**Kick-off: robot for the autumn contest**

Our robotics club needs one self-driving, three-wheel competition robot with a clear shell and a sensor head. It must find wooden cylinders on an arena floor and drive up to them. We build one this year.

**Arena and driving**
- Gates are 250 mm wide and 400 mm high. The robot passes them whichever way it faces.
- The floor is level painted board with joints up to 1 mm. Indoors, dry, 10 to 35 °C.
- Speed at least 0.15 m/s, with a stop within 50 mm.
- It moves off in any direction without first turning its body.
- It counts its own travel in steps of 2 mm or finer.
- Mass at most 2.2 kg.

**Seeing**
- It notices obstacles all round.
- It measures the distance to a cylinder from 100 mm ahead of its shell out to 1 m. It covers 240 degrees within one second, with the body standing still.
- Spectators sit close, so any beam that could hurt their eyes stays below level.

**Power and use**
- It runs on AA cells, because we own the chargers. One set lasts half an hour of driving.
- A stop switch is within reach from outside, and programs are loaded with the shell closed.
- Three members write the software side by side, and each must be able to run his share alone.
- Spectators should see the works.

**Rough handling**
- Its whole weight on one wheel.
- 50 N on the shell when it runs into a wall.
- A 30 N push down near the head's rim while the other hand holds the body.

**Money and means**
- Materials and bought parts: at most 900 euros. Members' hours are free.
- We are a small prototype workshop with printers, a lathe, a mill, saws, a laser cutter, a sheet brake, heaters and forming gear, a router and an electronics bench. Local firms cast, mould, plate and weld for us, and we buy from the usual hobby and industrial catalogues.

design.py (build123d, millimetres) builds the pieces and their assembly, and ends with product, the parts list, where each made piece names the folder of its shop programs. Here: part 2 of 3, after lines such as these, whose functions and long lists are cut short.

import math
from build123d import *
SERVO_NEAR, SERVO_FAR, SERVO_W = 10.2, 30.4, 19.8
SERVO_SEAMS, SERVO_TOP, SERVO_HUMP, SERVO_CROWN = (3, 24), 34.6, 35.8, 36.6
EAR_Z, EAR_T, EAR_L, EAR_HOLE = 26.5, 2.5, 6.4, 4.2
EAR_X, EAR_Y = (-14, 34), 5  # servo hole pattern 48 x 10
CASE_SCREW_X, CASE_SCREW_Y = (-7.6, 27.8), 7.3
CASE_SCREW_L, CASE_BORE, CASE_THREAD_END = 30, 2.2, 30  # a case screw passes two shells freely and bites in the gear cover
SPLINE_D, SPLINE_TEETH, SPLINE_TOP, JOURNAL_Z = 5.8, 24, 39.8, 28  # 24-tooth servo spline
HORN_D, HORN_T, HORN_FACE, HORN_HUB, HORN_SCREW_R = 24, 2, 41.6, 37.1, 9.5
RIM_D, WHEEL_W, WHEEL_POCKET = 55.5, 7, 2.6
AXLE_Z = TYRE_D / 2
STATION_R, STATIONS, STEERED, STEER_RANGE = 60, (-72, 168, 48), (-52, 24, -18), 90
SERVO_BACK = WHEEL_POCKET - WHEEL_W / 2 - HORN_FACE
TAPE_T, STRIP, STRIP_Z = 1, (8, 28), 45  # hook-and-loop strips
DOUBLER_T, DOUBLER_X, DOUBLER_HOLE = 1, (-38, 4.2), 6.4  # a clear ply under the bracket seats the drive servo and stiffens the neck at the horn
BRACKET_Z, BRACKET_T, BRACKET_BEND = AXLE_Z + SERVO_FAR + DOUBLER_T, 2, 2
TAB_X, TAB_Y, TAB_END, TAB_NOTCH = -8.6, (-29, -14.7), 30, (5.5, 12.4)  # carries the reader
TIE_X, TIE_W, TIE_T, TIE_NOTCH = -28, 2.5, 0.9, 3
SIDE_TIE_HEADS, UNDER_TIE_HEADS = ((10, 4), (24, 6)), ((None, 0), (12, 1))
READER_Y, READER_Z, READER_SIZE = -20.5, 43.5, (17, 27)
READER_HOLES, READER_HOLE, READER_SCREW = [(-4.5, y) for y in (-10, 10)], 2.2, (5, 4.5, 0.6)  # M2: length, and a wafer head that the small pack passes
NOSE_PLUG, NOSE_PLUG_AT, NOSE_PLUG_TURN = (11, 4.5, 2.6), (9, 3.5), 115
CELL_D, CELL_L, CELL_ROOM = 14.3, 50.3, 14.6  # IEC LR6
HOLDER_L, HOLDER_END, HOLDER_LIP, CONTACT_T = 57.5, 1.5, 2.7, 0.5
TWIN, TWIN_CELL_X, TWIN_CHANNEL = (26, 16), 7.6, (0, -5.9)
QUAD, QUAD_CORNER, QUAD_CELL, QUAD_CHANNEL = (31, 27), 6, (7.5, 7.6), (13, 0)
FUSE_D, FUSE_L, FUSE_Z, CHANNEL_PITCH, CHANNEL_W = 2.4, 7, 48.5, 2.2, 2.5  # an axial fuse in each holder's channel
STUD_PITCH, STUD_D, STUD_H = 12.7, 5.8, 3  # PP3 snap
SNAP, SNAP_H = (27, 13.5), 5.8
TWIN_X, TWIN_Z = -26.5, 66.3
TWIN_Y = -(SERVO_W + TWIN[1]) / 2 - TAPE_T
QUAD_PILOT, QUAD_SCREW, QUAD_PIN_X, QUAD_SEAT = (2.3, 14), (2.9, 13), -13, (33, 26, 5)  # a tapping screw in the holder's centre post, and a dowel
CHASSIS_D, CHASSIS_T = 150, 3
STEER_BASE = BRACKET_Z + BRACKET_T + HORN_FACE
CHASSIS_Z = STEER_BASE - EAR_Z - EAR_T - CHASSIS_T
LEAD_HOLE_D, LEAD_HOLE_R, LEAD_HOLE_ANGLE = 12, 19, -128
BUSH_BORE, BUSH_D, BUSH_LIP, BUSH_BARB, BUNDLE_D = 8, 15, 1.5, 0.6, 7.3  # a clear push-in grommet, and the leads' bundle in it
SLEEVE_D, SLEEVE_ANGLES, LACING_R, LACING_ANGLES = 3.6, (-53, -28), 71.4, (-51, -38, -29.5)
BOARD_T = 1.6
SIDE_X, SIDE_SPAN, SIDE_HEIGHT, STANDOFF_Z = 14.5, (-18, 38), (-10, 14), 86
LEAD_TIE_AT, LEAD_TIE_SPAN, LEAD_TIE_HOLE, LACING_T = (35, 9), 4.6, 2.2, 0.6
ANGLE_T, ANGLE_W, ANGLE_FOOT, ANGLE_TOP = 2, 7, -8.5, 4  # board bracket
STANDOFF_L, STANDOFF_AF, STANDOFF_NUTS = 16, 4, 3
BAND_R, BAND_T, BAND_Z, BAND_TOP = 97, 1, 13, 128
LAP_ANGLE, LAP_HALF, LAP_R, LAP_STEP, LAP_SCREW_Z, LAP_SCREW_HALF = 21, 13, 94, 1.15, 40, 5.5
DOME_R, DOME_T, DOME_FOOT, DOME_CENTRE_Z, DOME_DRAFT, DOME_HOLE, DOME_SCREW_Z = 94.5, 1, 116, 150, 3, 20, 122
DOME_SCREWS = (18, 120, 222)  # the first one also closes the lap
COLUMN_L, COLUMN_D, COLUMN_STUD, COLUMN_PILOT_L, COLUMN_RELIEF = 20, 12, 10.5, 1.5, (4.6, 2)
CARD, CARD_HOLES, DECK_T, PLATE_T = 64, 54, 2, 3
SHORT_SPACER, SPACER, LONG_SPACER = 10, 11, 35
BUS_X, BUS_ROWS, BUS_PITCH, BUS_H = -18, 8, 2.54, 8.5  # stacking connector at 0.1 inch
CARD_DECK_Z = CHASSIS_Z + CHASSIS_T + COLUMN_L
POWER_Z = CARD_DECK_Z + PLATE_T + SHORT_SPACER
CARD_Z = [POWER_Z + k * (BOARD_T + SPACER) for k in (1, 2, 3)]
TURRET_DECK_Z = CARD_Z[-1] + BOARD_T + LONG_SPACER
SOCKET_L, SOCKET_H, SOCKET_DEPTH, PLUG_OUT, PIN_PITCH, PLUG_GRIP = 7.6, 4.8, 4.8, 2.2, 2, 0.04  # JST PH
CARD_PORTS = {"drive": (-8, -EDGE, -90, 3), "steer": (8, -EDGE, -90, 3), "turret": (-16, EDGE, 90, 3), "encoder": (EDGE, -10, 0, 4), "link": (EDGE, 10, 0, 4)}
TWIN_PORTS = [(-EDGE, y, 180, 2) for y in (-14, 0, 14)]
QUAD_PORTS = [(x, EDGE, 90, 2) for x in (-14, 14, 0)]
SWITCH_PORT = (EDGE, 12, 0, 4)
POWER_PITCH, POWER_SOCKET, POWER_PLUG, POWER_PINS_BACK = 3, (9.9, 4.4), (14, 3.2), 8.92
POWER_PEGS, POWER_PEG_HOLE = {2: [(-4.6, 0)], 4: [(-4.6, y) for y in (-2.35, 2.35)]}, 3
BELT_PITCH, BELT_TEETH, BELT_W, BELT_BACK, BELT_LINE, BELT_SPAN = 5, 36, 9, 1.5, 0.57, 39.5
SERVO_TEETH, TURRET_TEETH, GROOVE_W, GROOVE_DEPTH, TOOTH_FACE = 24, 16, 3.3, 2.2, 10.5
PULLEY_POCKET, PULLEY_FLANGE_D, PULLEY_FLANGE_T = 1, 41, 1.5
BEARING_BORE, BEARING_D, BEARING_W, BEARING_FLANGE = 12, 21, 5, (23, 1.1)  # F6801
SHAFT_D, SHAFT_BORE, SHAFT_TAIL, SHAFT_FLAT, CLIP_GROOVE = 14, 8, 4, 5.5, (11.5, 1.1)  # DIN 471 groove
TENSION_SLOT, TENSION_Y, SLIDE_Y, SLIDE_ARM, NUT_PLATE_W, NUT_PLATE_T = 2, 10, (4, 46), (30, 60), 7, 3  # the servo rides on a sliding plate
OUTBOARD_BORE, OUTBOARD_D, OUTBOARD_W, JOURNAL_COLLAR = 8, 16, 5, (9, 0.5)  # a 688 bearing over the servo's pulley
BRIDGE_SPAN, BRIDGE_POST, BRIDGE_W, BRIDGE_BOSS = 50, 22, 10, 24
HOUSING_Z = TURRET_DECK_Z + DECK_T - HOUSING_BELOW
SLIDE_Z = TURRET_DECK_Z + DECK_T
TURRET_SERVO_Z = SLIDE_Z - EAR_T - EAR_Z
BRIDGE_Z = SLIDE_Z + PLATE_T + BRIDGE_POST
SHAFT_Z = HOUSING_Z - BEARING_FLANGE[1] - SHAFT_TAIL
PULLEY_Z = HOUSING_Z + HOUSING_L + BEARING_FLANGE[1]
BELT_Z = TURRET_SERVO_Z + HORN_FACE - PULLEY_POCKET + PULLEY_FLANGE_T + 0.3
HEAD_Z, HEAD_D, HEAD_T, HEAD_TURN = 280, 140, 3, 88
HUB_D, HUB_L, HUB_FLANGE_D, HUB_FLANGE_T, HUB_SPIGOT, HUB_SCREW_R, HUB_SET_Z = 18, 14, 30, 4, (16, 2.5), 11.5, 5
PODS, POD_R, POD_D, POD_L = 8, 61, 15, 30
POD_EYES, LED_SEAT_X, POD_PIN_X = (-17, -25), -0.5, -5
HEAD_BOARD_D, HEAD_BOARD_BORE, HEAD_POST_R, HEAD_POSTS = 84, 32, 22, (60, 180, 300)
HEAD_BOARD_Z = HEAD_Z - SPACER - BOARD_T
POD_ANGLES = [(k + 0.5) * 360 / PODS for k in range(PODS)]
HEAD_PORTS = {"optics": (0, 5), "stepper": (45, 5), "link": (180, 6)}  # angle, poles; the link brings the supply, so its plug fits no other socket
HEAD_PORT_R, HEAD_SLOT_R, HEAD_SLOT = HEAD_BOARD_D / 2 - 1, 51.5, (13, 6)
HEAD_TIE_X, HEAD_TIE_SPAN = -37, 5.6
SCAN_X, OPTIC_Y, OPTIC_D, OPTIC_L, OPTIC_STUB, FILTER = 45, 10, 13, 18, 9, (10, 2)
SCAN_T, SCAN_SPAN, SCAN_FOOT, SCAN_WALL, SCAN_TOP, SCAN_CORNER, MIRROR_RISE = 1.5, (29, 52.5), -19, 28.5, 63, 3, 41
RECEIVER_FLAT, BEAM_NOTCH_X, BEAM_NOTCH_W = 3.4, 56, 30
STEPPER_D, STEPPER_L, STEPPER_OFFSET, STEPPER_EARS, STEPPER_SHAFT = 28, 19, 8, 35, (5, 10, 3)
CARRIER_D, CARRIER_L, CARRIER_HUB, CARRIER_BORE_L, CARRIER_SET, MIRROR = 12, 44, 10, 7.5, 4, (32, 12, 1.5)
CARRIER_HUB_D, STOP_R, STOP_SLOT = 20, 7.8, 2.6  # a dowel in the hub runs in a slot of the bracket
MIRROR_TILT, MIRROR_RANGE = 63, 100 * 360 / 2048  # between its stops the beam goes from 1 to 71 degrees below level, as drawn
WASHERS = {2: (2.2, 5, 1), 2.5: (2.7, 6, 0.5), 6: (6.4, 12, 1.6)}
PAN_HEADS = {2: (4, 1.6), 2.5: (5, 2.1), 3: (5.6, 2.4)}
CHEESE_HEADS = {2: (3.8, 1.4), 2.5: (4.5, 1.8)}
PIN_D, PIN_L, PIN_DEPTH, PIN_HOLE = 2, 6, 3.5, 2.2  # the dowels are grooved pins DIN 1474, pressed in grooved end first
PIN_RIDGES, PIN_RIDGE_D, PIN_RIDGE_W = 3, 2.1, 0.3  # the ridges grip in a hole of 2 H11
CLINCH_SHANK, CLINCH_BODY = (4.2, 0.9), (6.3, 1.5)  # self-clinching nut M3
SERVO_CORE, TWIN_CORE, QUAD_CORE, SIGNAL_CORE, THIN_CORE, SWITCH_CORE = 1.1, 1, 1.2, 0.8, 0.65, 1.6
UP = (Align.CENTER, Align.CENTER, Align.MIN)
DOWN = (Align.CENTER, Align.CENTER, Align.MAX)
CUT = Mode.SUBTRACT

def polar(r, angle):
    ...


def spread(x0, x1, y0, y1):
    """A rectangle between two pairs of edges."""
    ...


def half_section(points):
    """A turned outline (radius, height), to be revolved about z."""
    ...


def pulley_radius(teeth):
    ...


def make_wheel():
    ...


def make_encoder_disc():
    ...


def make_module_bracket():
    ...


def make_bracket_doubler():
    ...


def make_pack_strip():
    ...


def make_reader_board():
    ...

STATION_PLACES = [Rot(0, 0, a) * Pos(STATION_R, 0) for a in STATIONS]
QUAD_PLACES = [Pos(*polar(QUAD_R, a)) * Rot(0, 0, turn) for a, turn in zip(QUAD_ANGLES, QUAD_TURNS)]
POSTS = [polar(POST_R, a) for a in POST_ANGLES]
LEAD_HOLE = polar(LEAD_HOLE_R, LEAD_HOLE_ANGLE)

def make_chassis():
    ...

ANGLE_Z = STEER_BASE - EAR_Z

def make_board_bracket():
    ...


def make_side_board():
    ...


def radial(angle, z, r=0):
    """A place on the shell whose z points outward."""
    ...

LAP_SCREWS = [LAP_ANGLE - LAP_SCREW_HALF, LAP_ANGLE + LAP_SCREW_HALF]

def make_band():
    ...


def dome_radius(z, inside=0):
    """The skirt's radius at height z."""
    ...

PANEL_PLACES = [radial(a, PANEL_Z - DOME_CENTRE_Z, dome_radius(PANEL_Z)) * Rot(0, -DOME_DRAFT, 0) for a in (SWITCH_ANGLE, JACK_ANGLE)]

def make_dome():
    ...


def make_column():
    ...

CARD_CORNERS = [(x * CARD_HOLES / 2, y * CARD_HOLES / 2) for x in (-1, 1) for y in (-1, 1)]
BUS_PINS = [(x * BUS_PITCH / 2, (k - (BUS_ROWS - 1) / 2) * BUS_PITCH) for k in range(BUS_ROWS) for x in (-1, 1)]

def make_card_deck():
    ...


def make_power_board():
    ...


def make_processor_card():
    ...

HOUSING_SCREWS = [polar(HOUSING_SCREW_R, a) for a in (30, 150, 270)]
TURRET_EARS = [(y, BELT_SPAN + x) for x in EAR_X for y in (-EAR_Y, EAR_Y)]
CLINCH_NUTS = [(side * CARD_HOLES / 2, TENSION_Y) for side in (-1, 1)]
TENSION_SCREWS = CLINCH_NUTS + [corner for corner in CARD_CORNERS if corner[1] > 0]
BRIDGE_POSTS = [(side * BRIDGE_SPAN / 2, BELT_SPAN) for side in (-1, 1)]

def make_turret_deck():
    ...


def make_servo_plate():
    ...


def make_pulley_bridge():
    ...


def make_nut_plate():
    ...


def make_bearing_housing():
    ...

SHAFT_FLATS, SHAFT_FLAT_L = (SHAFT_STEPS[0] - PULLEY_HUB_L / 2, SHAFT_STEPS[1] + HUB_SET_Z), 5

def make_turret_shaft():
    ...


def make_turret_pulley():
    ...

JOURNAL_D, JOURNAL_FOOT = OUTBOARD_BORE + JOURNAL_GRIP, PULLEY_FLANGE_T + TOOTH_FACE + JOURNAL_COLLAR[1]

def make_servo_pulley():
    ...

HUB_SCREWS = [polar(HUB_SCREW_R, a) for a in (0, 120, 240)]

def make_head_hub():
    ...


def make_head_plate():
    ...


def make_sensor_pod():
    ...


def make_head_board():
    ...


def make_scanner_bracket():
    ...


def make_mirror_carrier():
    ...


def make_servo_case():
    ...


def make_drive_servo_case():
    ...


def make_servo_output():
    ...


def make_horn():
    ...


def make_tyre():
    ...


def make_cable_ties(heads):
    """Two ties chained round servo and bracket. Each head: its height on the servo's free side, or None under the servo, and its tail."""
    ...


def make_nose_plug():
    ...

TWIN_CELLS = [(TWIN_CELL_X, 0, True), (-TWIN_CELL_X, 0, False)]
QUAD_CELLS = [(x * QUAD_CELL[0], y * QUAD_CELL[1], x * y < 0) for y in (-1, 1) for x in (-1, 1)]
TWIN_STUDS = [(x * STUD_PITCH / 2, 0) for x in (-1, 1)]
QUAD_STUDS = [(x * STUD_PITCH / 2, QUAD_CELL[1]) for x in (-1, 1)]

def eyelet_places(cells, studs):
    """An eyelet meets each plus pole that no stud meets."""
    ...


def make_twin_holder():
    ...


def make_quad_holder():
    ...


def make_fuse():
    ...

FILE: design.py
def make_holder_eyelet():
    top = HOLDER_END + CONTACT_T
    with BuildPart() as eyelet:
        revolve(half_section([(1.1, 0), (2.1, 0), (2.1, 0.4), (1.5, 0.4), (1.5, HOLDER_END), (3, HOLDER_END), (3, top), (1.1, top)]), Axis.Z)
    return eyelet.part


def make_holder_stud():
    under = -HOLDER_END - CONTACT_T
    with BuildPart() as stud:
        revolve(half_section([(0, under), (3, under), (3, -HOLDER_END), (1.5, -HOLDER_END), (1.5, 0), (4, 0), (4, 0.6), (STUD_D / 2, 0.6), (STUD_D / 2, STUD_H - 0.4), (STUD_D / 2 - 0.4, STUD_H), (0, STUD_H)]), Axis.Z)
    return stud.part


SPRING_L = HOLDER_L - 2 * HOLDER_END - CONTACT_T - CELL_L


def make_holder_spring():
    top = SPRING_L + 0.3
    with BuildPart() as spring:
        revolve(half_section([(4.7, 0), (5.3, 0), (3.2, top), (2.6, top)]), Axis.Z)
    return spring.part


def make_cell():
    r, shoulder = CELL_D / 2, CELL_L - 1.2
    with BuildPart() as cell:
        revolve(half_section([(0, 0), (r - 0.4, 0), (r, 0.5), (r, shoulder - 0.5), (r - 0.4, shoulder), (2.55, shoulder), (2.55, CELL_L), (0, CELL_L)]), Axis.Z)
    return cell.part


SNAP_UNDER, SNAP_SEAM = 1.8, 3.2


def soft_snap(lead):
    with BuildPart() as snap:
        with BuildSketch(Plane.XY.offset(SNAP_UNDER)):
            SlotOverall(SNAP[0] - 2, SNAP[1] - 2)
        extrude(amount=SNAP_H - SNAP_UNDER)
        fillet(snap.edges().group_by(Axis.Z)[-1], 2)
        with BuildSketch(Plane.XY.offset(SNAP_SEAM - 0.6)):
            SlotOverall(*SNAP)
        extrude(amount=0.6)
        with Locations((*lead, SNAP_SEAM)):
            Box(4, 4, 2)
        with Locations(*TWIN_STUDS):
            Cylinder((STUD_D - PLUG_GRIP) / 2, STUD_H, align=UP, mode=CUT)
    return snap.part


SIDE_LEAD, END_LEAD = (0, 1.5 - SNAP[1] / 2), (0.5 - SNAP[0] / 2, 0)


def make_grey_snap():
    return soft_snap(SIDE_LEAD)


def make_blue_snap():
    return soft_snap(END_LEAD)


SNAP_PLATE = (SNAP[0] - 4.5, SNAP[1] - 5, 1.5)


def make_snap_shell():
    plate = make_snap_plate()
    with BuildPart() as shell:
        with BuildSketch(Plane.XY.offset(SNAP_UNDER)):
            SlotOverall(*SNAP)
        extrude(amount=SNAP_H - SNAP_UNDER)
        fillet(shell.edges().group_by(Axis.Z)[-1], 1)
        add(plate, mode=CUT)
        with Locations(*TWIN_STUDS):
            Cylinder((STUD_D - PLUG_GRIP) / 2, STUD_H, align=UP, mode=CUT)
    return shell.part


def make_snap_plate():
    length, width, t = SNAP_PLATE
    with BuildPart() as plate:
        for rim, high in ((0, t), (1, t / 2)):  # its rim lies under the shell's lip
            with BuildSketch(Plane.XY.offset(SNAP_H - t)):
                SlotOverall(length + 2 * rim, width + 2 * rim)
            extrude(amount=high)
    return plate.part


SLEEVE_R = (CHASSIS_D + SLEEVE_D) / 2


def make_sleeve():
    with BuildPart() as sleeve:
        with BuildSketch(Plane.XZ):
            with Locations((SLEEVE_R, 0)):
                Circle(SLEEVE_D / 2)
                Circle(SLEEVE_D / 2 - 0.5, mode=CUT)
        revolve(axis=Axis.Z, revolution_arc=SLEEVE_ANGLES[1] - SLEEVE_ANGLES[0])
    return sleeve.part


def make_lacing():
    length = SLEEVE_R + SLEEVE_D / 2 - LACING_R
    with BuildPart() as lacing:
        with BuildSketch(Plane.XZ):
            with Locations((length / 2, 0)):
                SlotOverall(length + 2 * LACING_T, SLEEVE_D + 2 * LACING_T)
                SlotOverall(length, SLEEVE_D, mode=CUT)
        extrude(amount=0.4, both=True)
    return lacing.part


def make_lead_tie(span, plate, core):
    inside = (span - LEAD_TIE_HOLE + 0.2, plate + core)
    with BuildPart() as tie:
        with BuildSketch(Plane.YZ):
            with Locations((0, inside[1] / 2)):
                RectangleRounded(*[size + 2 * LACING_T for size in inside], LACING_T)
                Rectangle(*inside, mode=CUT)
        extrude(amount=0.4, both=True)
    return tie.part


def make_grommet():
    bore, neck, lip, top, c = BUSH_BORE / 2, LEAD_HOLE_D / 2, BUSH_D / 2, CHASSIS_T + BUSH_LIP, 0.8
    with BuildPart() as grommet:
        revolve(half_section([(bore, c - BUSH_LIP), (bore + c, -BUSH_LIP), (neck - 0.3, -BUSH_LIP), (neck + BUSH_BARB, 0), (neck, 0), (neck, CHASSIS_T),
                              (lip, CHASSIS_T), (lip, top - c), (lip - c, top), (bore, top)]), Axis.Z)
    return grommet.part


def make_bundle_tie():
    with BuildPart() as tie:
        with BuildSketch():
            Circle(BUNDLE_D / 2 + TIE_T)
            with Locations((BUNDLE_D / 2 + 1.9, 0)):
                RectangleRounded(3.8, 5, 0.8)
            Circle(BUNDLE_D / 2, mode=CUT)
        extrude(amount=TIE_W)
    return tie.part


JACK_BODY = (9, 14)


def make_jack():
    with BuildPart() as jack:
        with Locations((0, 0, -DOME_T - 0.1)):
            Cylinder(JACK_BODY[0] / 2, JACK_BODY[1], align=DOWN)
            Cylinder(6 / 2, 5, align=UP)
            with Locations((0, 0, 5)):
                Cylinder(3.6 / 2, 15, align=DOWN, mode=CUT)  # for a 3.5 mm plug, IEC 60603-11
            with Locations((0, 0, -JACK_BODY[1])):
                with GridLocations(0, 2.4, 1, 3):
                    Box(2, 0.4, 3, align=DOWN)
    return jack.part


def make_switch():
    with BuildPart() as switch:
        with Locations((0, 0, -DOME_T - 0.2)):
            Box(13, 12, 10, align=DOWN)
            Cylinder(6 / 2, 7, align=UP)
            with Locations((0, 0, -10)):
                with GridLocations(4.7, 4.8, 2, 2):
                    Box(0.8, 2, 4, align=DOWN)
        with Locations(Pos(0, 0, 4) * Rot(0, 7, 0)):
            Cone(1.2, 1.6, 10, align=UP)
    return switch.part


def socket_width(poles):
    return (poles - 1) * PIN_PITCH + 3.9


def make_socket(poles):
    w = socket_width(poles)
    with BuildPart() as socket:
        Box(SOCKET_L, w, SOCKET_H, align=(Align.MAX, Align.CENTER, Align.MIN))
        with Locations((-SOCKET_DEPTH / 2, 0, SOCKET_H / 2)):
            Box(SOCKET_DEPTH, w - 1.2, SOCKET_H - 1.2, mode=CUT)
            Box(SOCKET_DEPTH, 1.4, SOCKET_H, align=UP, mode=CUT)
    return socket.part


def make_plug(poles):
    w = socket_width(poles)
    with BuildPart() as plug:
        with Locations((-SOCKET_DEPTH / 2, 0, SOCKET_H / 2)):
            Box(SOCKET_DEPTH, w - 1.2 + PLUG_GRIP, SOCKET_H - 1.2 + PLUG_GRIP)
            Box(SOCKET_DEPTH, 1.2, SOCKET_H / 2, align=UP)
        with Locations((PLUG_OUT / 2, 0, SOCKET_H / 2)):
            Box(PLUG_OUT, w, SOCKET_H - 0.6)
    return plug.part


def power_plug_width(poles):
    return poles * POWER_PITCH + 0.85


def make_power_socket(poles):
    (length, high), width = POWER_SOCKET, power_plug_width(poles)
    with BuildPart() as socket:
        Box(length, width + 2.8, high, align=(Align.MAX, Align.CENTER, Align.MIN))
        with Locations((0, 0, high / 2)):
            Box(POWER_PLUG[0], width, POWER_PLUG[1], mode=CUT)
        with Locations((-1.7, 0, high)):
            Box(1.4, 1.4, 1.2, align=UP)
        with Locations(*POWER_PEGS[poles]):
            Cylinder(POWER_PEG_HOLE / 2 - 0.1, 3, align=DOWN)
    return socket.part


def make_power_plug(poles):
    length, width, high = POWER_PLUG[0], power_plug_width(poles) + PLUG_GRIP, POWER_SOCKET[1]
    with BuildPart() as plug:
        with Locations((0, 0, high / 2)):
            Box(length, width, POWER_PLUG[1] + PLUG_GRIP)
        with Locations((length / 4, 0, high / 2)):
            Box(length / 2, width, high)
        with BuildSketch(Plane.XZ):
            Polygon((1, high), (2.2, high), (2.2, high + 1.3), (length / 2, high + 1.3), (length / 2, high + 2.3), (-1, high + 2.3), (-1, high + 1.3), (1, high + 1.3), align=None)  # the latch lever
        extrude(amount=2, both=True)
    return plug.part


def make_bus_connector(tails):
    with BuildPart() as connector:
        Box(2 * BUS_PITCH, BUS_ROWS * BUS_PITCH, BUS_H, align=UP)
        with Locations(*BUS_PINS):
            Box(0.64, 0.64, tails, align=DOWN)
            with Locations((0, 0, BUS_H)):
                Box(0.64, 0.64, 7, align=DOWN, mode=CUT)
    return connector.part


def make_bearing_ring(outer):
    flange, lip = BEARING_FLANGE[0] / 2, BEARING_FLANGE[1]
    with BuildPart() as ring:
        if outer:
            revolve(half_section([(7.55, 0.3), (9.3, 0.3), (9.3, 0), (flange, 0), (flange, lip), (BEARING_D / 2, lip), (BEARING_D / 2, BEARING_W), (9.3, BEARING_W), (9.3, BEARING_W - 0.3), (7.55, BEARING_W - 0.3)]), Axis.Z)
        else:
            revolve(half_section([(BEARING_BORE / 2, 0), (7.45, 0), (7.45, BEARING_W), (BEARING_BORE / 2, BEARING_W)]), Axis.Z)
    return ring.part


def make_outboard_ring(outer):
    with BuildPart() as ring:
        with BuildSketch():
            Circle(OUTBOARD_D / 2 if outer else 5.3)
            Circle(5.4 if outer else OUTBOARD_BORE / 2, mode=CUT)
        extrude(amount=OUTBOARD_W)
    return ring.part


def make_circlip():
    with BuildPart() as clip:
        with BuildSketch():
            Circle(7.4)
            with Locations((7, -2), (7, 2)):
                Circle(1.6)
                Circle(0.8, mode=CUT)
            Circle(CLIP_GROOVE[0] / 2, mode=CUT)
            add(spread(0, 10, -0.6, 0.6), mode=CUT)
        extrude(amount=1)
    return clip.part


def belt_line(s):
    """The point of the belt's pitch line s after it meets the turret pulley, and the angle of its outward normal. The servo pulley lies along +x."""
    small, large = (pulley_radius(n) + BELT_LINE for n in (TURRET_TEETH, SERVO_TEETH))
    lean = math.asin((large - small) / BELT_SPAN)
    run, normal = BELT_SPAN * math.cos(lean), math.pi / 2 + lean
    for centre, r, wrap in ((0, small, math.pi - 2 * lean), (BELT_SPAN, large, math.pi + 2 * lean)):
        normal += min(s / r, wrap)
        s -= r * wrap
        if s <= run or centre:
            along = max(s, 0)
            return centre + r * math.cos(normal) - along * math.sin(normal), r * math.sin(normal) + along * math.cos(normal), math.degrees(normal)
        s -= run


BELT_HEADING = 90
BELT_PHASE = (HEAD_TURN - BELT_HEADING - belt_line(0)[2]) % (360 / TURRET_TEETH) / (360 / TURRET_TEETH)
BELT_TOOTH_PLACES = [belt_line((k + BELT_PHASE) * BELT_PITCH) for k in range(BELT_TEETH)]
SERVO_PULLEY_TURN = BELT_HEADING + BELT_TOOTH_PLACES[BELT_TEETH * 3 // 5][2]


def make_belt():
    with BuildPart() as belt:
        with BuildSketch():
            for back, mode in ((BELT_BACK, Mode.ADD), (0, CUT)):
                small, large = pulley_radius(TURRET_TEETH) + back, pulley_radius(SERVO_TEETH) + back
                normal = belt_line(0)[2]
                (x0, y0), (x1, y1) = polar(small, normal), polar(large, normal)
                Circle(small, mode=mode)
                with Locations((BELT_SPAN, 0)):
                    Circle(large, mode=mode)
                Polygon((x0, -y0), (BELT_SPAN + x1, -y1), (BELT_SPAN + x1, y1), (x0, y0), align=None, mode=mode)
            with Locations(*[Pos(x, y) * Rot(0, 0, a) * Pos(-BELT_LINE - 0.45, 0) for x, y, a in BELT_TOOTH_PLACES]):
                Circle(1.5)
        extrude(amount=BELT_W)
    return belt.part


def make_led():
    with BuildPart() as led:
        Cylinder(5 / 2, 8.6, align=UP)
        fillet(led.edges().group_by(Axis.Z)[-1], 2.4)
        Cylinder(5.8 / 2, 1, align=UP)
        Box(3, 0.5, 4, align=DOWN)
    return led.part


def make_optic(receiver):
    mouth, depth = (FILTER[0] / 2 + 0.05, FILTER[1]) if receiver else (2, 3)
    with BuildPart() as optic:
        revolve(half_section([(0, -OPTIC_STUB), (3.4, -OPTIC_STUB), (4, 0.6 - OPTIC_STUB), (4, 0), (OPTIC_D / 2, 0), (OPTIC_D / 2, OPTIC_L - 0.5), (OPTIC_D / 2 - 0.5, OPTIC_L),
                              (mouth, OPTIC_L), (mouth, OPTIC_L - depth), (0, OPTIC_L - depth)]), Axis.Z)
        if receiver:
            with Locations((-RECEIVER_FLAT - 1, 0)):
                Box(2, OPTIC_D, OPTIC_STUB, align=DOWN, mode=CUT)
    return optic.part


def make_filter():
    with BuildPart() as glass:
        Cylinder(FILTER[0] / 2, FILTER[1], align=DOWN)
    return glass.part


def make_mirror():
    with BuildPart() as glass:
        Box(MIRROR[2], MIRROR[1], MIRROR[0], align=(Align.MAX, Align.CENTER, Align.CENTER))
    return glass.part


STEPPER_EAR_T = 0.8


def make_stepper_case():
    with BuildPart() as case:
        with Locations((-STEPPER_OFFSET, 0)):
            Cylinder(STEPPER_D / 2, STEPPER_L, align=DOWN)
            with Locations((-STEPPER_D / 2, 0, -1)):
                Box(6, 14.6, 16.5, align=DOWN)
        with BuildSketch():
            with Locations((-STEPPER_OFFSET, 0)):
                SlotCenterToCenter(STEPPER_EARS, 7, rotation=90)
                with GridLocations(0, STEPPER_EARS, 1, 2):
                    Circle(4.2 / 2, mode=CUT)
        extrude(amount=-STEPPER_EAR_T)
        Cylinder(9 / 2, SCAN_T, align=UP)
        Cylinder(STEPPER_SHAFT[0] / 2 + 0.03, 10, mode=CUT)
    return case.part


def make_stepper_shaft():
    d, length, flats = STEPPER_SHAFT
    with BuildPart() as shaft:
        with Locations((0, 0, length)):
            Cylinder(d / 2, length + 5, align=DOWN)
            with GridLocations(flats + 2, 0, 2, 1):
                Box(2, d, 6, align=DOWN, mode=CUT)
    return shaft.part


def make_pan_screw(d, length):
    head, high = PAN_HEADS[d]
    with BuildPart() as screw:
        revolve(half_section([(0, -length), (0.38 * d, -length), (d / 2, 0.12 * d - length), (d / 2, 0), (head / 2, 0), (head / 2, 0.45 * high), (0.42 * head, 0.8 * high), (0.29 * head, high), (0, high)]), Axis.Z)
        with Locations((0, 0, high)):
            Box(0.55 * head, 0.12 * head, 0.6 * high, align=DOWN, mode=CUT)
            Box(0.12 * head, 0.55 * head, 0.6 * high, align=DOWN, mode=CUT)
    return screw.part


def make_slotted_screw(d, length):
    head, high = CHEESE_HEADS[d]
    with BuildPart() as screw:
        revolve(half_section([(0, -length), (0.38 * d, -length), (d / 2, 0.12 * d - length), (d / 2, 0), (head / 2, 0), (head / 2, high - 0.2), (head / 2 - 0.2, high), (0, high)]), Axis.Z)
        with Locations((0, 0, high)):
            Box(head, 0.28 * d, high / 2, align=DOWN, mode=CUT)
    return screw.part


def make_tapping_screw():
    (d, length), head, high = QUAD_SCREW, 5.5, 2.4
    with BuildPart() as screw:
        revolve(half_section([(0, -length), (0.3, -length), (d / 2, 0.8 * d - length), (d / 2, 0), (head / 2, 0), (head / 2, 1.4), (1.8, high), (0, high)]), Axis.Z)
        with Locations((0, 0, high)):
            Box(0.55 * head, 0.12 * head, 0.6 * high, align=DOWN, mode=CUT)
            Box(0.12 * head, 0.55 * head, 0.6 * high, align=DOWN, mode=CUT)
    return screw.part


def make_reader_screw():
    length, head, high = READER_SCREW
    with BuildPart() as screw:
        revolve(half_section([(0, -length), (0.8, -length), (1, 0.2 - length), (1, 0), (head / 2, 0), (head / 2, high), (0, high)]), Axis.Z)
        with Locations((0, 0, high)):
            Box(1.6, 0.4, 0.9, align=DOWN, mode=CUT)
            Box(0.4, 1.6, 0.9, align=DOWN, mode=CUT)
    return screw.part


def make_clinch_nut():
    with BuildPart() as nut:
        Cylinder(CLINCH_BODY[0] / 2, CLINCH_BODY[1], align=UP)
        Cylinder(CLINCH_SHANK[0] / 2, CLINCH_SHANK[1], align=DOWN)
        Hole(3 / 2)
    return nut.part


def make_set_screw(length):
    with BuildPart() as screw:
        revolve(half_section([(0, -length), (1.15, -length), (1.5, 0.36 - length), (1.5, 0), (0, 0)]), Axis.Z)
        with BuildSketch():
            RegularPolygon(1.5 / 2, 6, major_radius=False)
        extrude(amount=-1.5, mode=CUT)
    return screw.part


def make_nut(d, flats, high):
    with BuildPart() as nut:
        with BuildSketch():
            RegularPolygon(flats / 2, 6, major_radius=False)
        extrude(amount=high)
        c = 0.1 * flats
        revolve(half_section([(d / 2, 0), (0.49 * flats, 0), (0.49 * flats + c, 0.6 * c), (0.49 * flats + c, high - 0.6 * c), (0.49 * flats, high), (d / 2, high)]), Axis.Z, mode=Mode.INTERSECT)
    return nut.part


def make_washer(d):
    bore, outside, t = WASHERS[d]
    with BuildPart() as washer:
        Cylinder(outside / 2, t, align=UP)
        Cylinder(bore / 2, t, align=UP, mode=CUT)
    return washer.part


def make_pin():
    with BuildPart() as pin:
        Cylinder(PIN_D / 2, PIN_L, align=UP)
        chamfer(pin.edges().filter_by(GeomType.CIRCLE), 0.2)
        with BuildSketch(*[Plane.XZ.rotated((0, 0, k * 360 / PIN_RIDGES)) for k in range(PIN_RIDGES)]):
            Polygon((0, 0.5), (PIN_D / 2, 0.5), (PIN_RIDGE_D / 2, PIN_L / 2), (0, PIN_L / 2), align=None)
        extrude(amount=PIN_RIDGE_W / 2, both=True)
    return pin.part


SPACER_THREAD = 6


def make_spacer(length):
    with BuildPart() as spacer:
        with BuildSketch():
            RegularPolygon(5.5 / 2, 6, major_radius=False)
        extrude(amount=length)
        Cylinder(3 / 2, SPACER_THREAD, align=DOWN)
        with Locations((0, 0, length)):
            Cylinder(3 / 2, SPACER_THREAD, align=DOWN, mode=CUT)
    return spacer.part


def make_standoff():
    with BuildPart() as standoff:
        with BuildSketch():
            RegularPolygon(STANDOFF_AF / 2, 6, major_radius=False)
            Circle(2.5 / 2, mode=CUT)
        extrude(amount=STANDOFF_L)
    return standoff.part


# ---------------------------------------------------------------- places

ROBOT = Pos(0, 0, BAND_R + BAND_T) * Rot(-90, 0, 0)
FLIP = Rot(180, 0, 0)
SIDEWAYS = Plane((0, 0, 0), x_dir=(0, 0, 1), z_dir=(1, 0, 0)).location

STATION = [ROBOT * place for place in STATION_PLACES]
MODULE = [s * Rot(0, 0, a) for s, a in zip(STATION, STEERED)]
STEER_SERVO = [s * Plane((0, 0, STEER_BASE), x_dir=(0, -1, 0), z_dir=(0, 0, -1)).location for s in STATION]
DRIVE_SERVO = [m * Pos(SERVO_BACK, 0, AXLE_Z) * SIDEWAYS for m in MODULE]
TURRET_SERVO = ROBOT * Rot(0, 0, BELT_HEADING) * Pos(BELT_SPAN, 0, TURRET_SERVO_Z)
# Servo outputs: three for steering, three for the wheels, one for the turret
OUTPUT = [*[m * Pos(0, 0, STEER_BASE) * FLIP for m in MODULE], *DRIVE_SERVO, TURRET_SERVO * Rot(0, 0, SERVO_PULLEY_TURN - BELT_HEADING)]
HORN = [o * Pos(0, 0, HORN_FACE) for o in OUTPUT]
HORN_HOLES = [h * Pos(0, y) for h in HORN for y in (-HORN_SCREW_R, HORN_SCREW_R)]
WHEEL = [h * Pos(0, 0, -WHEEL_POCKET) for h in HORN[3:6]]
READER = [m * Plane((TAB_X, READER_Y, READER_Z), x_dir=(0, 1, 0), z_dir=(1, 0, 0)).location for m in MODULE]
NOSE = [m * Pos(*NOSE_PLUG_AT, BRACKET_Z) * Rot(0, 0, NOSE_PLUG_TURN) * FLIP for m in MODULE]
SIDE = [s * Plane((SIDE_X, 0, STANDOFF_Z), x_dir=(0, -1, 0), z_dir=(-1, 0, 0)).location for s in STATION]
STANDOFF = [s * Pos(SIDE_X, 0, STANDOFF_Z) * SIDEWAYS for s in STATION]
EAR_HOLES = [s * Pos(y, -x) for s in STATION for x in EAR_X for y in (-EAR_Y, EAR_Y)]

TWIN_PACK = [m * Pos(TWIN_X, TWIN_Y, TWIN_Z) * FLIP for m in MODULE]
QUAD_PACK = [ROBOT * place * Pos(0, 0, CHASSIS_Z) * FLIP for place in QUAD_PLACES]
PACKS = [*[(p, TWIN_CELLS, TWIN_STUDS) for p in TWIN_PACK], *[(p, QUAD_CELLS, QUAD_STUDS) for p in QUAD_PACK]]
CELL_SEATS = [p * Pos(x, y, HOLDER_L / 2) * Rot(0 if up else 180, 0, 0) * Pos(0, 0, HOLDER_END - HOLDER_L / 2) for p, cells, _ in PACKS for x, y, up in cells]
SNAPS = [p * Pos(0, studs[0][1], HOLDER_L) for p, _, studs in PACKS]
# A holder's channel, with x across the two cores and toward the red one
CHANNELS = [*[p * Pos(*TWIN_CHANNEL) for p in TWIN_PACK], *[p * Pos(*QUAD_CHANNEL) * Rot(0, 0, 90) for p in QUAD_PACK]]

POWER = ROBOT * Pos(0, 0, POWER_Z)
CARDS = [ROBOT * Pos(0, 0, z) for z in CARD_Z]
HEAD = ROBOT * Rot(0, 0, HEAD_TURN)

POD = [HEAD * Rot(0, 0, a) * Pos(POD_R, 0, HEAD_Z) for a in POD_ANGLES]
EYES = [[p * radial(0, z, LED_SEAT_X - 1) for p in POD] for z in POD_EYES]
SCANNER = HEAD * Pos(0, 0, HEAD_Z + HEAD_T)
OPTICS = [SCANNER * Pos(SCAN_X, y, SCAN_T) for y in (-OPTIC_Y, OPTIC_Y)]
STEPPER = SCANNER * Plane((SCAN_X, SCAN_WALL + SCAN_T, MIRROR_RISE), x_dir=(1, 0, 0), z_dir=(0, -1, 0)).location
MIRROR_SHAFT = STEPPER * Rot(0, 0, -MIRROR_TILT)
CARRIER = MIRROR_SHAFT * Pos(0, 0, STEPPER_SHAFT[1] - CARRIER_BORE_L + 0.5)
SWITCH, JACK = (ROBOT * Pos(0, 0, DOME_CENTRE_Z) * place for place in PANEL_PLACES)
OUTBOARD = HORN[6] * Pos(0, 0, JOURNAL_FOOT - PULLEY_POCKET)
BEARINGS = [ROBOT * Pos(0, 0, HOUSING_Z - BEARING_FLANGE[1]), ROBOT * Pos(0, 0, PULLEY_Z) * FLIP]


def port(board, x, y, facing, poles):
    return board * Pos(x, y, BOARD_T) * Rot(0, 0, facing)


def head_port(angle):
    return port(HEAD * Pos(0, 0, HEAD_BOARD_Z), *polar(HEAD_PORT_R, angle), angle, 0)


SWITCH_INLET, PACK_INLETS = port(POWER, *SWITCH_PORT), [port(POWER, *p) for p in QUAD_PORTS]

# Sockets by their number of poles: the board that carries each, its place, and whether a plug sits in it
SOCKETS = {poles: [] for poles in (2, 3, 4, 5, 6)}
SOCKETS[2] += [("Power board-1", port(POWER, *p), True) for p in TWIN_PORTS]
for number, card in enumerate(CARDS, 1):
    for use, spot in CARD_PORTS.items():
        SOCKETS[spot[3]].append((f"Processor card-{number}", port(card, *spot), number in {"turret": (3,), "link": (1, 3)}.get(use, (1, 2, 3))))
for angle, poles in [*HEAD_PORTS.values(), *[(a, 4) for a in POD_ANGLES]]:
    SOCKETS[poles].append(("Head board-1", head_port(angle), True))


if __name__ == "__main__":
    m25_screw, m3_screw, m3_long_screw, band_screw = make_pan_screw(2.5, 6), make_pan_screw(3, 6), make_pan_screw(3, 8), make_pan_screw(2, 6)
    horn_screw, lap_screw, pack_screw = make_pan_screw(2.5, 8), make_pan_screw(2, 4), make_tapping_screw()
    nut_plate, lead_tie = make_nut_plate(), make_lead_tie(LEAD_TIE_SPAN, BOARD_T, THIN_CORE)
    m2_nut, m25_nut, m3_nut, thin_nut = make_nut(2, 4, 1.6), make_nut(2.5, 5, 2), make_nut(3, 5.5, 2.4), make_nut(2.5, 5, 1.25)
    m25_washer, m6_washer, m6_nut, m8_nut = make_washer(2.5), make_washer(6), make_nut(6, 10, 5.2), make_nut(8, 13, 4)
    servo, drive_servo, output, horn = make_servo_case(), make_drive_servo_case(), make_servo_output(), make_horn()
    wheel, tyre, disc, bracket, reader = make_wheel(), make_tyre(), make_encoder_disc(), make_module_bracket(), make_reader_board()
    doubler, strip, ties, nose_plug, case_screw = make_bracket_doubler(), make_pack_strip(), make_cable_ties(SIDE_TIE_HEADS), make_nose_plug(), make_pan_screw(2, CASE_SCREW_L)
    twin, quad, cell, grey_snap = make_twin_holder(), make_quad_holder(), make_cell(), make_grey_snap()
    eyelet, stud, spring = make_holder_eyelet(), make_holder_stud(), make_holder_spring()
    board_bracket, side_board, standoff, lacing = make_board_bracket(), make_side_board(), make_standoff(), make_lacing()
    servo_screw, board_screw, standoff_screw = make_slotted_screw(2, 10), make_slotted_screw(2.5, 6), make_pan_screw(2.5, 12)
    short_spacer, spacer, long_spacer, pin = make_spacer(SHORT_SPACER), make_spacer(SPACER), make_spacer(LONG_SPACER), make_pin()
    post, bridge_post, clinch_nut, fuse = make_spacer(COLUMN_L), make_spacer(BRIDGE_POST), make_clinch_nut(), make_fuse()
    reader_screw, reader_nut, pack_socket, pack_plug = make_reader_screw(), make_nut(2, 4, 1), make_power_socket(2), make_power_plug(2)
    card, bus, inner_ring, outer_ring = make_processor_card(), make_bus_connector(10), make_bearing_ring(False), make_bearing_ring(True)
    pod, m3_longest_screw, led, set_screw = make_sensor_pod(), make_pan_screw(3, 10), make_led(), make_set_screw(4)
    sockets, plugs = {n: make_socket(n) for n in SOCKETS}, {n: make_plug(n) for n in SOCKETS}
    column_ends = [ROBOT * Pos(0, 0, CHASSIS_Z + CHASSIS_T) * FLIP, ROBOT * Pos(0, 0, CARD_DECK_Z)]
    plates, slide_top, nut_stack = (CHASSIS_T, PLATE_T), SLIDE_Z + PLATE_T, WASHERS[2.5][2] + 2 * STANDOFF_NUTS

    assembly = Compound(children=[
        ROBOT * Pos(0, 0, CHASSIS_Z) * make_chassis(),  # Chassis-1
        *[p * servo for p in (*STEER_SERVO, TURRET_SERVO)],  # Servo
        *[p * output for p in (*OUTPUT[:3], OUTPUT[6])],  # Servo output
        *[p * Pos(0, 0, CHASSIS_Z) * FLIP * Rot(0, 0, 60) * servo_screw for p in EAR_HOLES],  # Servo screw
        *[p * Pos(0, 0, ANGLE_Z + ANGLE_T) * m2_nut for p in EAR_HOLES],  # Servo nut
        *[s * Pos(0, -x, ANGLE_Z) * board_bracket for s in STATION for x in EAR_X],  # Board bracket
        *[p * side_board for p in SIDE],  # Side board
        *[p * Pos(*LEAD_TIE_AT) * lead_tie for p in SIDE],  # Lead tie
        *[p * Pos(x, 0) * FLIP * Rot(0, 0, 90) * board_screw for p in SIDE for x in EAR_X],  # Board screw
        *[p * Pos(x, 0, BOARD_T + ANGLE_T) * Rot(0, 0, 30) * m25_nut for p in SIDE for x in EAR_X],  # Board nut
        *[p * Pos(0, 0, BOARD_T) * standoff_screw for p in SIDE],  # Standoff screw
        *[p * m25_washer for p in STANDOFF],  # Standoff washer
        *[p * Pos(0, 0, WASHERS[2.5][2] + 2 * k) * Rot(0, 0, 20 * k) * m25_nut for p in STANDOFF for k in range(STANDOFF_NUTS)],  # Standoff nut
        *[p * Pos(0, 0, nut_stack) * standoff for p in STANDOFF],  # Standoff

        *[p * horn for p in (*HORN[:3], HORN[6])],  # Horn
        *[p * horn for p in HORN[3:6]],  # Wheel horn
        *[p * horn_screw for p in HORN],  # Horn screw
        *[p * Pos(0, 0, -HORN_T) * FLIP * m25_screw for p in HORN_HOLES],  # Flange screw
        *[p * Pos(0, 0, BRACKET_T) * m25_washer for p in HORN_HOLES[:6]],  # Bracket washer
        *[p * Pos(0, 0, BRACKET_T + WASHERS[2.5][2]) * thin_nut for p in HORN_HOLES[:6]],  # Bracket nut
        *[m * Pos(0, 0, BRACKET_Z) * bracket for m in MODULE],  # Module bracket
        *[p * drive_servo for p in DRIVE_SERVO],  # Drive servo
        *[p * output for p in DRIVE_SERVO],  # Drive output
        *[p * Pos(CASE_SCREW_X[0], y, -BRACKET_T) * FLIP * case_screw for p in DRIVE_SERVO for y in (-CASE_SCREW_Y, CASE_SCREW_Y)],  # Case screw
        *[m * Pos(TIE_X, 0, AXLE_Z) * ties for m in MODULE[::2]],  # Cable ties
        MODULE[1] * Pos(TIE_X, 0, AXLE_Z) * make_cable_ties(UNDER_TIE_HEADS),  # Trimmed ties-1
        *[m * Pos(0, 0, BRACKET_Z - DOUBLER_T) * doubler for m in MODULE],  # Bracket doubler
        *[m * Pos(TIE_X + x, -SERVO_W / 2, STRIP_Z) * Rot(90, 0, 0) * strip for m in MODULE for x in (-6, 6)],  # Pack strip
        *[p * reader for p in READER],  # Reader board
        *[p * Pos(x, y, -BRACKET_T) * FLIP * reader_screw for p in READER for x, y in READER_HOLES],  # Reader screw
        *[p * Pos(x, y, BOARD_T) * reader_nut for p in READER for x, y in READER_HOLES],  # Reader nut
        *[p * nose_plug for p in NOSE],  # Encoder plug
        *[p * wheel for p in WHEEL],  # Wheel
        *[p * Pos(0, 0, WHEEL_W / 2) * tyre for p in WHEEL],  # Tyre
        *[p * FLIP * disc for p in WHEEL],  # Encoder disc

        *[p * twin for p in TWIN_PACK],  # Twin holder
        *[p * quad for p in QUAD_PACK],  # Quad holder
        *[p * FLIP * Pos(0, 0, CHASSIS_T) * pack_screw for p in QUAD_PACK],  # Pack screw
        *[p * Pos(QUAD_PIN_X, 0, PIN_DEPTH) * FLIP * pin for p in QUAD_PACK],  # Pack pin
        *[p * Pos(CHANNEL_PITCH / 2, 0, FUSE_Z) * fuse for p in CHANNELS[:3]],  # Twin fuse
        *[p * Pos(CHANNEL_PITCH / 2, 0, FUSE_Z) * fuse for p in CHANNELS[3:]],  # Quad fuse
        *[p * e * eyelet for p, cells, studs in PACKS for e in eyelet_places(cells, studs)],  # Holder eyelet
        *[p * Pos(x, y, HOLDER_L) * stud for p, _, studs in PACKS for x, y in studs],  # Holder stud
        *[p * spring for p in CELL_SEATS],  # Holder spring
        *[p * Pos(0, 0, SPRING_L) * cell for p in CELL_SEATS],  # Cell
        *[p * grey_snap for p in (SNAPS[0], *SNAPS[3:])],  # Grey snap
        SNAPS[1] * make_snap_shell(),  # Snap shell-1
        SNAPS[1] * make_snap_plate(),  # Snap plate-1
        SNAPS[2] * make_blue_snap(),  # Blue snap-1
        ROBOT * Rot(0, 0, SLEEVE_ANGLES[0]) * Pos(0, 0, CHASSIS_Z + CHASSIS_T / 2) * make_sleeve(),  # Sleeve-1
        *[ROBOT * Rot(0, 0, a) * Pos(LACING_R, 0, CHASSIS_Z + CHASSIS_T / 2) * lacing for a in LACING_ANGLES],  # Lacing
        ROBOT * Pos(*LEAD_HOLE, CHASSIS_Z) * make_grommet(),  # Grommet-1
        ROBOT * Pos(*LEAD_HOLE, CHASSIS_Z + CHASSIS_T + BUSH_LIP) * Rot(0, 0, LEAD_HOLE_ANGLE) * make_bundle_tie(),  # Bundle tie-1

        ROBOT * Pos(0, 0, BAND_Z) * make_band(),  # Band-1
        *[ROBOT * radial(a, STANDOFF_Z, BAND_R + BAND_T) * m25_screw for a in STATIONS],  # Shell screw
        *[ROBOT * radial(a, LAP_SCREW_Z, BAND_R + BAND_T + LAP_STEP) * lap_screw for a in LAP_SCREWS],  # Lap screw
        *[ROBOT * radial(a, DOME_SCREW_Z, BAND_R + BAND_T + lap) * band_screw for a, lap in zip(DOME_SCREWS, (LAP_STEP, 0, 0))],  # Dome screw
        *[ROBOT * radial(a, LAP_SCREW_Z, BAND_R) * FLIP * m2_nut for a in LAP_SCREWS],  # Lap nut
        *[ROBOT * radial(a, DOME_SCREW_Z, dome_radius(DOME_SCREW_Z + 1.5, DOME_T)) * FLIP * m2_nut for a in DOME_SCREWS],  # Dome nut
        *[ROBOT * radial(a, DOME_SCREW_Z, BAND_R) * FLIP * make_washer(2) for a in DOME_SCREWS],  # Dome washer
        ROBOT * Pos(0, 0, DOME_CENTRE_Z) * make_dome(),  # Dome-1
        SWITCH * make_switch(),  # Switch-1
        SWITCH * make_nut(6, 10, 3),  # Switch nut-1
        JACK * make_jack(),  # Serial jack-1
        JACK * make_nut(6, 10, 3),  # Jack nut-1

        ROBOT * Pos(0, 0, CARD_DECK_Z - COLUMN_L / 2) * make_column(),  # Column-1
        *[p * Pos(0, 0, t) * m6_washer for p, t in zip(column_ends, plates)],  # Column washer
        *[p * Pos(0, 0, t + WASHERS[6][2]) * m6_nut for p, t in zip(column_ends, plates)],  # Column nut
        *[ROBOT * Pos(x, y, CARD_DECK_Z) * FLIP * post for x, y in POSTS],  # Post
        *[ROBOT * Pos(x, y, CHASSIS_Z) * FLIP * m3_long_screw for x, y in POSTS],  # Post screw
        *[ROBOT * Pos(x, y, CARD_DECK_Z + PLATE_T) * m3_nut for x, y in POSTS],  # Post nut
        ROBOT * Pos(0, 0, CARD_DECK_Z) * make_card_deck(),  # Card deck-1
        *[ROBOT * Pos(x, y, CARD_DECK_Z + PLATE_T) * short_spacer for x, y in CARD_CORNERS],  # Short spacer
        *[ROBOT * Pos(x, y, CARD_DECK_Z) * FLIP * m3_nut for x, y in CARD_CORNERS],  # Deck nut
        POWER * make_power_board(),  # Power board-1
        POWER * Pos(BUS_X, 0, BOARD_T) * make_bus_connector(3),  # Bus socket-1
        SWITCH_INLET * make_power_socket(SWITCH_PORT[3]),  # Switch socket-1
        SWITCH_INLET * make_power_plug(SWITCH_PORT[3]),  # Switch plug-1
        *[p * pack_socket for p in PACK_INLETS],  # Pack socket
        *[p * pack_plug for p in PACK_INLETS],  # Pack plug
        *[p * Pos(x, y, -SPACER) * spacer for p in CARDS for x, y in CARD_CORNERS],  # Spacer
        *[p * card for p in CARDS],  # Processor card
        *[p * Pos(BUS_X, 0, BOARD_T) * bus for p in CARDS],  # Bus connector
        *[p * sockets[2] for _, p, _ in SOCKETS[2]],  # Socket 2
        *[p * sockets[3] for _, p, _ in SOCKETS[3]],  # Socket 3
        *[p * sockets[4] for _, p, _ in SOCKETS[4]],  # Socket 4
        *[p * sockets[5] for _, p, _ in SOCKETS[5]],  # Socket 5
        *[p * sockets[6] for _, p, _ in SOCKETS[6]],  # Socket 6
        *[p * plugs[2] for _, p, used in SOCKETS[2] if used],  # Plug 2
        *[p * plugs[3] for _, p, used in SOCKETS[3] if used],  # Plug 3
        *[p * plugs[4] for _, p, used in SOCKETS[4] if used],  # Plug 4
        *[p * plugs[5] for _, p, used in SOCKETS[5] if used],  # Plug 5
        *[p * plugs[6] for _, p, used in SOCKETS[6] if used],  # Plug 6
        *[CARDS[2] * Pos(x, y, BOARD_T) * long_spacer for x, y in CARD_CORNERS],  # Long spacer

        ROBOT * Pos(0, 0, TURRET_DECK_Z) * make_turret_deck(),  # Turret deck-1
        *[ROBOT * Pos(x, y, SLIDE_Z) * m3_screw for x, y in CARD_CORNERS if y < 0],  # Deck screw
        *[ROBOT * Pos(x, y, TURRET_DECK_Z) * FLIP * clinch_nut for x, y in CLINCH_NUTS],  # Clinch nut
        ROBOT * Pos(0, 0, HOUSING_Z) * make_bearing_housing(),  # Bearing housing-1
        *[ROBOT * Pos(x, y, TURRET_DECK_Z) * FLIP * m3_screw for x, y in HOUSING_SCREWS],  # Housing screw
        *[p * outer_ring for p in BEARINGS],  # Bearing outer ring
        *[p * inner_ring for p in BEARINGS],  # Bearing inner ring
        ROBOT * Pos(0, 0, SLIDE_Z) * make_servo_plate(),  # Servo plate-1
        *[ROBOT * Pos(x, y, slide_top) * m3_longest_screw for x, y in TENSION_SCREWS],  # Tension screw
        *[ROBOT * Pos(x, y, slide_top) * m3_longest_screw for x, y in TURRET_EARS],  # Ear screw
        *[ROBOT * Pos(0, BELT_SPAN + x, SLIDE_Z - EAR_T - NUT_PLATE_T) * nut_plate for x in EAR_X],  # Nut plate
        HORN[6] * Pos(0, 0, -PULLEY_POCKET) * make_servo_pulley(),  # Servo pulley-1
        OUTBOARD * make_outboard_ring(False),  # Outboard inner ring-1
        OUTBOARD * make_outboard_ring(True),  # Outboard outer ring-1
        *[ROBOT * Pos(x, y, slide_top) * bridge_post for x, y in BRIDGE_POSTS],  # Bridge post
        *[ROBOT * Pos(x, y, SLIDE_Z) * FLIP * m3_nut for x, y in BRIDGE_POSTS],  # Bridge nut
        ROBOT * Pos(0, BELT_SPAN, BRIDGE_Z) * make_pulley_bridge(),  # Pulley bridge-1
        *[ROBOT * Pos(x, y, BRIDGE_Z + PLATE_T) * m3_long_screw for x, y in BRIDGE_POSTS],  # Bridge screw
        ROBOT * Rot(0, 0, BELT_HEADING) * Pos(0, 0, BELT_Z) * make_belt(),  # Belt-1
        HEAD * Pos(0, 0, PULLEY_Z) * make_turret_pulley(),  # Turret pulley-1
        HEAD * radial(0, SHAFT_Z + SHAFT_FLATS[0], SHAFT_FLAT + 8) * make_set_screw(8),  # Pulley set screw-1
        HEAD * Pos(0, 0, SHAFT_Z) * make_turret_shaft(),  # Turret shaft-1
        HEAD * Pos(0, 0, SHAFT_Z + SHAFT_TAIL - 1) * make_circlip(),  # Circlip-1

        HEAD * Pos(0, 0, HEAD_Z - HUB_L) * make_head_hub(),  # Head hub-1
        HEAD * radial(0, SHAFT_Z + SHAFT_FLATS[1], SHAFT_FLAT + 4) * set_screw,  # Set screw-1
        HEAD * Pos(0, 0, HEAD_Z) * make_head_plate(),  # Head plate-1
        HEAD * Pos(HEAD_TIE_X, 0, HEAD_Z) * make_lead_tie(HEAD_TIE_SPAN, HEAD_T, SIGNAL_CORE),  # Head tie-1
        *[SCANNER * Pos(x, y) * m3_long_screw for x, y in HUB_SCREWS],  # Head screw
        *[p * pod for p in POD],  # Sensor pod
        *[p * Pos(0, 0, HEAD_T) * m3_longest_screw for p in POD],  # Pod screw
        *[p * Pos(POD_PIN_X, 0, -PIN_DEPTH) * pin for p in POD],  # Pod pin
        *[p * led for p in EYES[0]],  # Emitter
        *[p * led for p in EYES[1]],  # Detector
        *[HEAD * Pos(*polar(HEAD_POST_R, a), HEAD_Z) * FLIP * spacer for a in HEAD_POSTS],  # Spacer
        *[SCANNER * Pos(*polar(HEAD_POST_R, a)) * m3_nut for a in HEAD_POSTS],  # Head nut
        HEAD * Pos(0, 0, HEAD_BOARD_Z) * make_head_board(),  # Head board-1
        *[HEAD * Pos(*polar(HEAD_POST_R, a), HEAD_BOARD_Z) * FLIP * m3_screw for a in HEAD_POSTS],  # Head board screw
        SCANNER * make_scanner_bracket(),  # Scanner bracket-1
        OPTICS[0] * make_optic(False),  # Laser-1
        OPTICS[1] * make_optic(True),  # Receiver-1
        OPTICS[1] * Pos(0, 0, OPTIC_L) * make_filter(),  # Filter-1
        *[p * Pos(0, 0, -SCAN_T - HEAD_T) * FLIP * m8_nut for p in OPTICS],  # Optic nut
        STEPPER * make_stepper_case(),  # Stepper-1
        MIRROR_SHAFT * make_stepper_shaft(),  # Stepper shaft-1
        *[STEPPER * Pos(-STEPPER_OFFSET, y * STEPPER_EARS / 2, -STEPPER_EAR_T) * FLIP * m3_screw for y in (-1, 1)],  # Stepper screw
        *[STEPPER * Pos(-STEPPER_OFFSET, y * STEPPER_EARS / 2, SCAN_T) * m3_nut for y in (-1, 1)],  # Stepper nut
        CARRIER * make_mirror_carrier(),  # Mirror carrier-1
        CARRIER * radial(0, CARRIER_SET, STEPPER_SHAFT[2] / 2 + 4) * set_screw,  # Set screw-2
        CARRIER * Pos(-STOP_R, 0, PIN_DEPTH) * FLIP * pin,  # Stop pin-1
        CARRIER * Pos(0, 0, (CARRIER_HUB + CARRIER_L) / 2) * make_mirror(),  # Mirror-1
    ])

    # ------------------------------------------------------------ the product

    def at(place, x=0, y=0, z=0):
        return (place * Pos(x, y, z)).position

    def way(place, x, y, z):
        return at(place, x, y, z) - at(place)

    def copies(name, first, last=None):
        return [f"{name}-{k}" for k in range(first, (last or first) + 1)]

    def share(name, k, each):
        """The k-th lot of a piece whose copies come in equal lots."""
        return copies(name, k * each + 1, (k + 1) * each)

    def put(names, place, x, y, z, travel):
        return {"put": [names] if isinstance(names, str) else names, "from": way(place, x, y, z), "travel": travel}

    def thread(male, d, pitch, start, end):
        return {"male": male, "d": d, "pitch": pitch, "from": start, "to": end}

    def made(name, material, finish, **more):
        return {name: {"folder": name.lower().replace(" ", "_"), "material": material, "finish": finish, **more}}

    def bought(what, finish, material, grams, **more):
        return {"bought": what, "finish": finish, "material": material, "grams": grams, **more}

    def spacer_piece(length, grams):
        return bought(f"hexagon spacer M3 x {length}, male-female", "brass", "brass C360", grams,
                      threads=[thread(True, 3, 0.5, [0, 0, 0], [0, 0, -SPACER_THREAD]), thread(False, 3, 0.5, [0, 0, length], [0, 0, length - SPACER_THREAD])])

    ALUMINIUM, SHEET = "aluminium 6061-T6", "aluminium 5052-H32"
    # A drive servo is a plain HS-422 that the builder opens: he files the stop off the output gear, takes out the plate that turns the potentiometer,
    # sets the potentiometer to stand still at 1.5 ms and glues it, and cuts off the far ear. The pulse then sets the speed, and the encoder closes the loop
    SERVO_NAME = "hobby servo HS-422, 6 V 0.8 A, 0.40 N m"
    DRIVE_NAME = SERVO_NAME + ", reworked to turn endlessly: stop off, potentiometer uncoupled and fixed"
    BEARING_NAME, STEPPER_NAME = "flanged ball bearing F6801ZZ, 12 x 21 x 5", "geared stepper motor 28BYJ-48, 5 V 0.1 A, 0.03 N m"
    HOLDER_NAME, SNAP_NAME = "AA battery holder with snap terminals", "9 V battery snap, hard shell"
    spline_thread = [thread(False, 2.5, 0.45, [0, 0, SPLINE_TOP], [0, 0, SPLINE_TOP - 7])]
    optic_thread = [thread(True, 8, 0.75, [0, 0, 0], [0, 0, -OPTIC_STUB])]

    pieces = {
        **made("Chassis", "acrylic", "clear"), **made("Band", "PC", "clear"), **made("Dome", "PETG", "clear"),
        **made("Module bracket", "PC", "clear"), **made("Encoder disc", "ABS", "white plastic"), **made("Board bracket", SHEET, "aluminium"),
        **made("Bracket doubler", "PC", "clear"),
        **made("Wheel", ALUMINIUM, "aluminium"), **made("Column", ALUMINIUM, "aluminium"), **made("Card deck", SHEET, "aluminium"), **made("Turret deck", SHEET, "aluminium"),
        **made("Servo plate", SHEET, "aluminium"), **made("Pulley bridge", SHEET, "aluminium"), **made("Nut plate", SHEET, "aluminium"),
        **made("Bearing housing", ALUMINIUM, "aluminium"), **made("Turret shaft", ALUMINIUM, "aluminium"),
        **made("Turret pulley", ALUMINIUM, "aluminium"), **made("Servo pulley", ALUMINIUM, "aluminium"), **made("Head hub", ALUMINIUM, "aluminium"),
        **made("Head plate", "acrylic", "#b4836a plastic"), **made("Sensor pod", "ABS", "black plastic"),
        **made("Scanner bracket", SHEET, "aluminium"), **made("Mirror carrier", ALUMINIUM, "aluminium"),
        **made("Reader board", "FR4", "#1f5a48 plastic"), **made("Side board", "FR4", "#1f5a48 plastic"), **made("Power board", "FR4", "#1f5a48 plastic"),
        **made("Processor card", "FR4", "#1f5a48 plastic"), **made("Head board", "FR4", "#1f5a48 plastic"),
        "Servo": bought(SERVO_NAME, "black plastic", "ABS", 43),
        "Servo output": bought(SERVO_NAME, "white plastic", "PA6", 2, threads=spline_thread),
        "Drive servo": bought(DRIVE_NAME, "black plastic", "ABS", 42, threads=[thread(False, 2, 0.4, [CASE_SCREW_X[0], y, SERVO_SEAMS[1]], [CASE_SCREW_X[0], y, CASE_THREAD_END]) for y in (-CASE_SCREW_Y, CASE_SCREW_Y)]),
        "Drive output": bought(DRIVE_NAME, "white plastic", "PA6", 2, threads=spline_thread),
        "Horn": bought("round horn 24 mm, 24-tooth spline", "white plastic", "PA6", 1.1),
        "Wheel horn": bought("round horn 24 mm, 24-tooth spline, black", "black plastic", "PA6", 1.1),
        "Tyre": bought("O-ring tyre, NBR 70, cord 3, stretched 6%", "black rubber", "rubber NBR", 1.4),
        "Cable ties": bought("cable tie 2.5 x 100, two chained", "black plastic", "PA6", 0.5, flexible=True),
        "Trimmed ties": bought("cable tie 2.5 x 100, two chained, tails cut flush", "black plastic", "PA6", 0.5, flexible=True),
        "Pack strip": bought("thin self-adhesive hook-and-loop tape, both halves, 8 x 28", "white plastic", "PA6", 0.1, flexible=True),
        "Encoder plug": bought("4-pole micro wire plug and socket, keyed", "black plastic", "PA6", 0.2),
        "Twin holder": bought(HOLDER_NAME, "#e9e2de plastic", "PA6", 5),
        "Quad holder": bought(HOLDER_NAME, "#e9e2de plastic", "PA6", 10),
        "Holder eyelet": bought(HOLDER_NAME, "nickel", "brass C260", 0.15),
        "Holder stud": bought(HOLDER_NAME, "nickel", "brass C260", 0.4),
        "Holder spring": bought(HOLDER_NAME, "nickel", "spring steel", 0.25, flexible=True),
        "Cell": {"bought": "CELL AA", "finish": "#e0701c paint", "grams": 23},
        "Twin fuse": bought("axial fuse 2.4 x 7, fast, 1.5 A", "#3f8f5a plastic", "PA6", 0.1),
        "Quad fuse": bought("axial fuse 2.4 x 7, fast, 3 A", "#3f8f5a plastic", "PA6", 0.1),
        "Grey snap": bought("9 V battery snap, soft, side lead", "#bdb7b2 plastic", "PVC", 1.5),
        "Blue snap": bought("9 V battery snap, soft, end lead", "#2b8ccc plastic", "PVC", 1.5),
        "Snap shell": bought(SNAP_NAME, "white plastic", "ABS", 1.5),
        "Snap plate": bought(SNAP_NAME, "#5d86bb plastic", "phenolic laminate", 0.3),
        "Sleeve": bought("cable sleeving 2.6 mm bore", "black rubber", "rubber", 0.3),
        "Grommet": bought("push-in grommet for a 12 mm hole in 3 mm, bore 8", "clear", "silicone", 0.6),
        "Bundle tie": bought("cable tie 2.5 x 100, tail cut flush", "white plastic", "PA6", 0.1, flexible=True),
        "Lacing": bought("lacing cord", "white plastic", "PA6", 0.02, flexible=True),
        **{name: bought("lacing cord", "black plastic", "PA6", 0.01, flexible=True) for name in ("Lead tie", "Head tie")},
        "Dome washer": bought("rubber washer 2.2 x 5 x 1", "grey rubber", "rubber", 0.02),
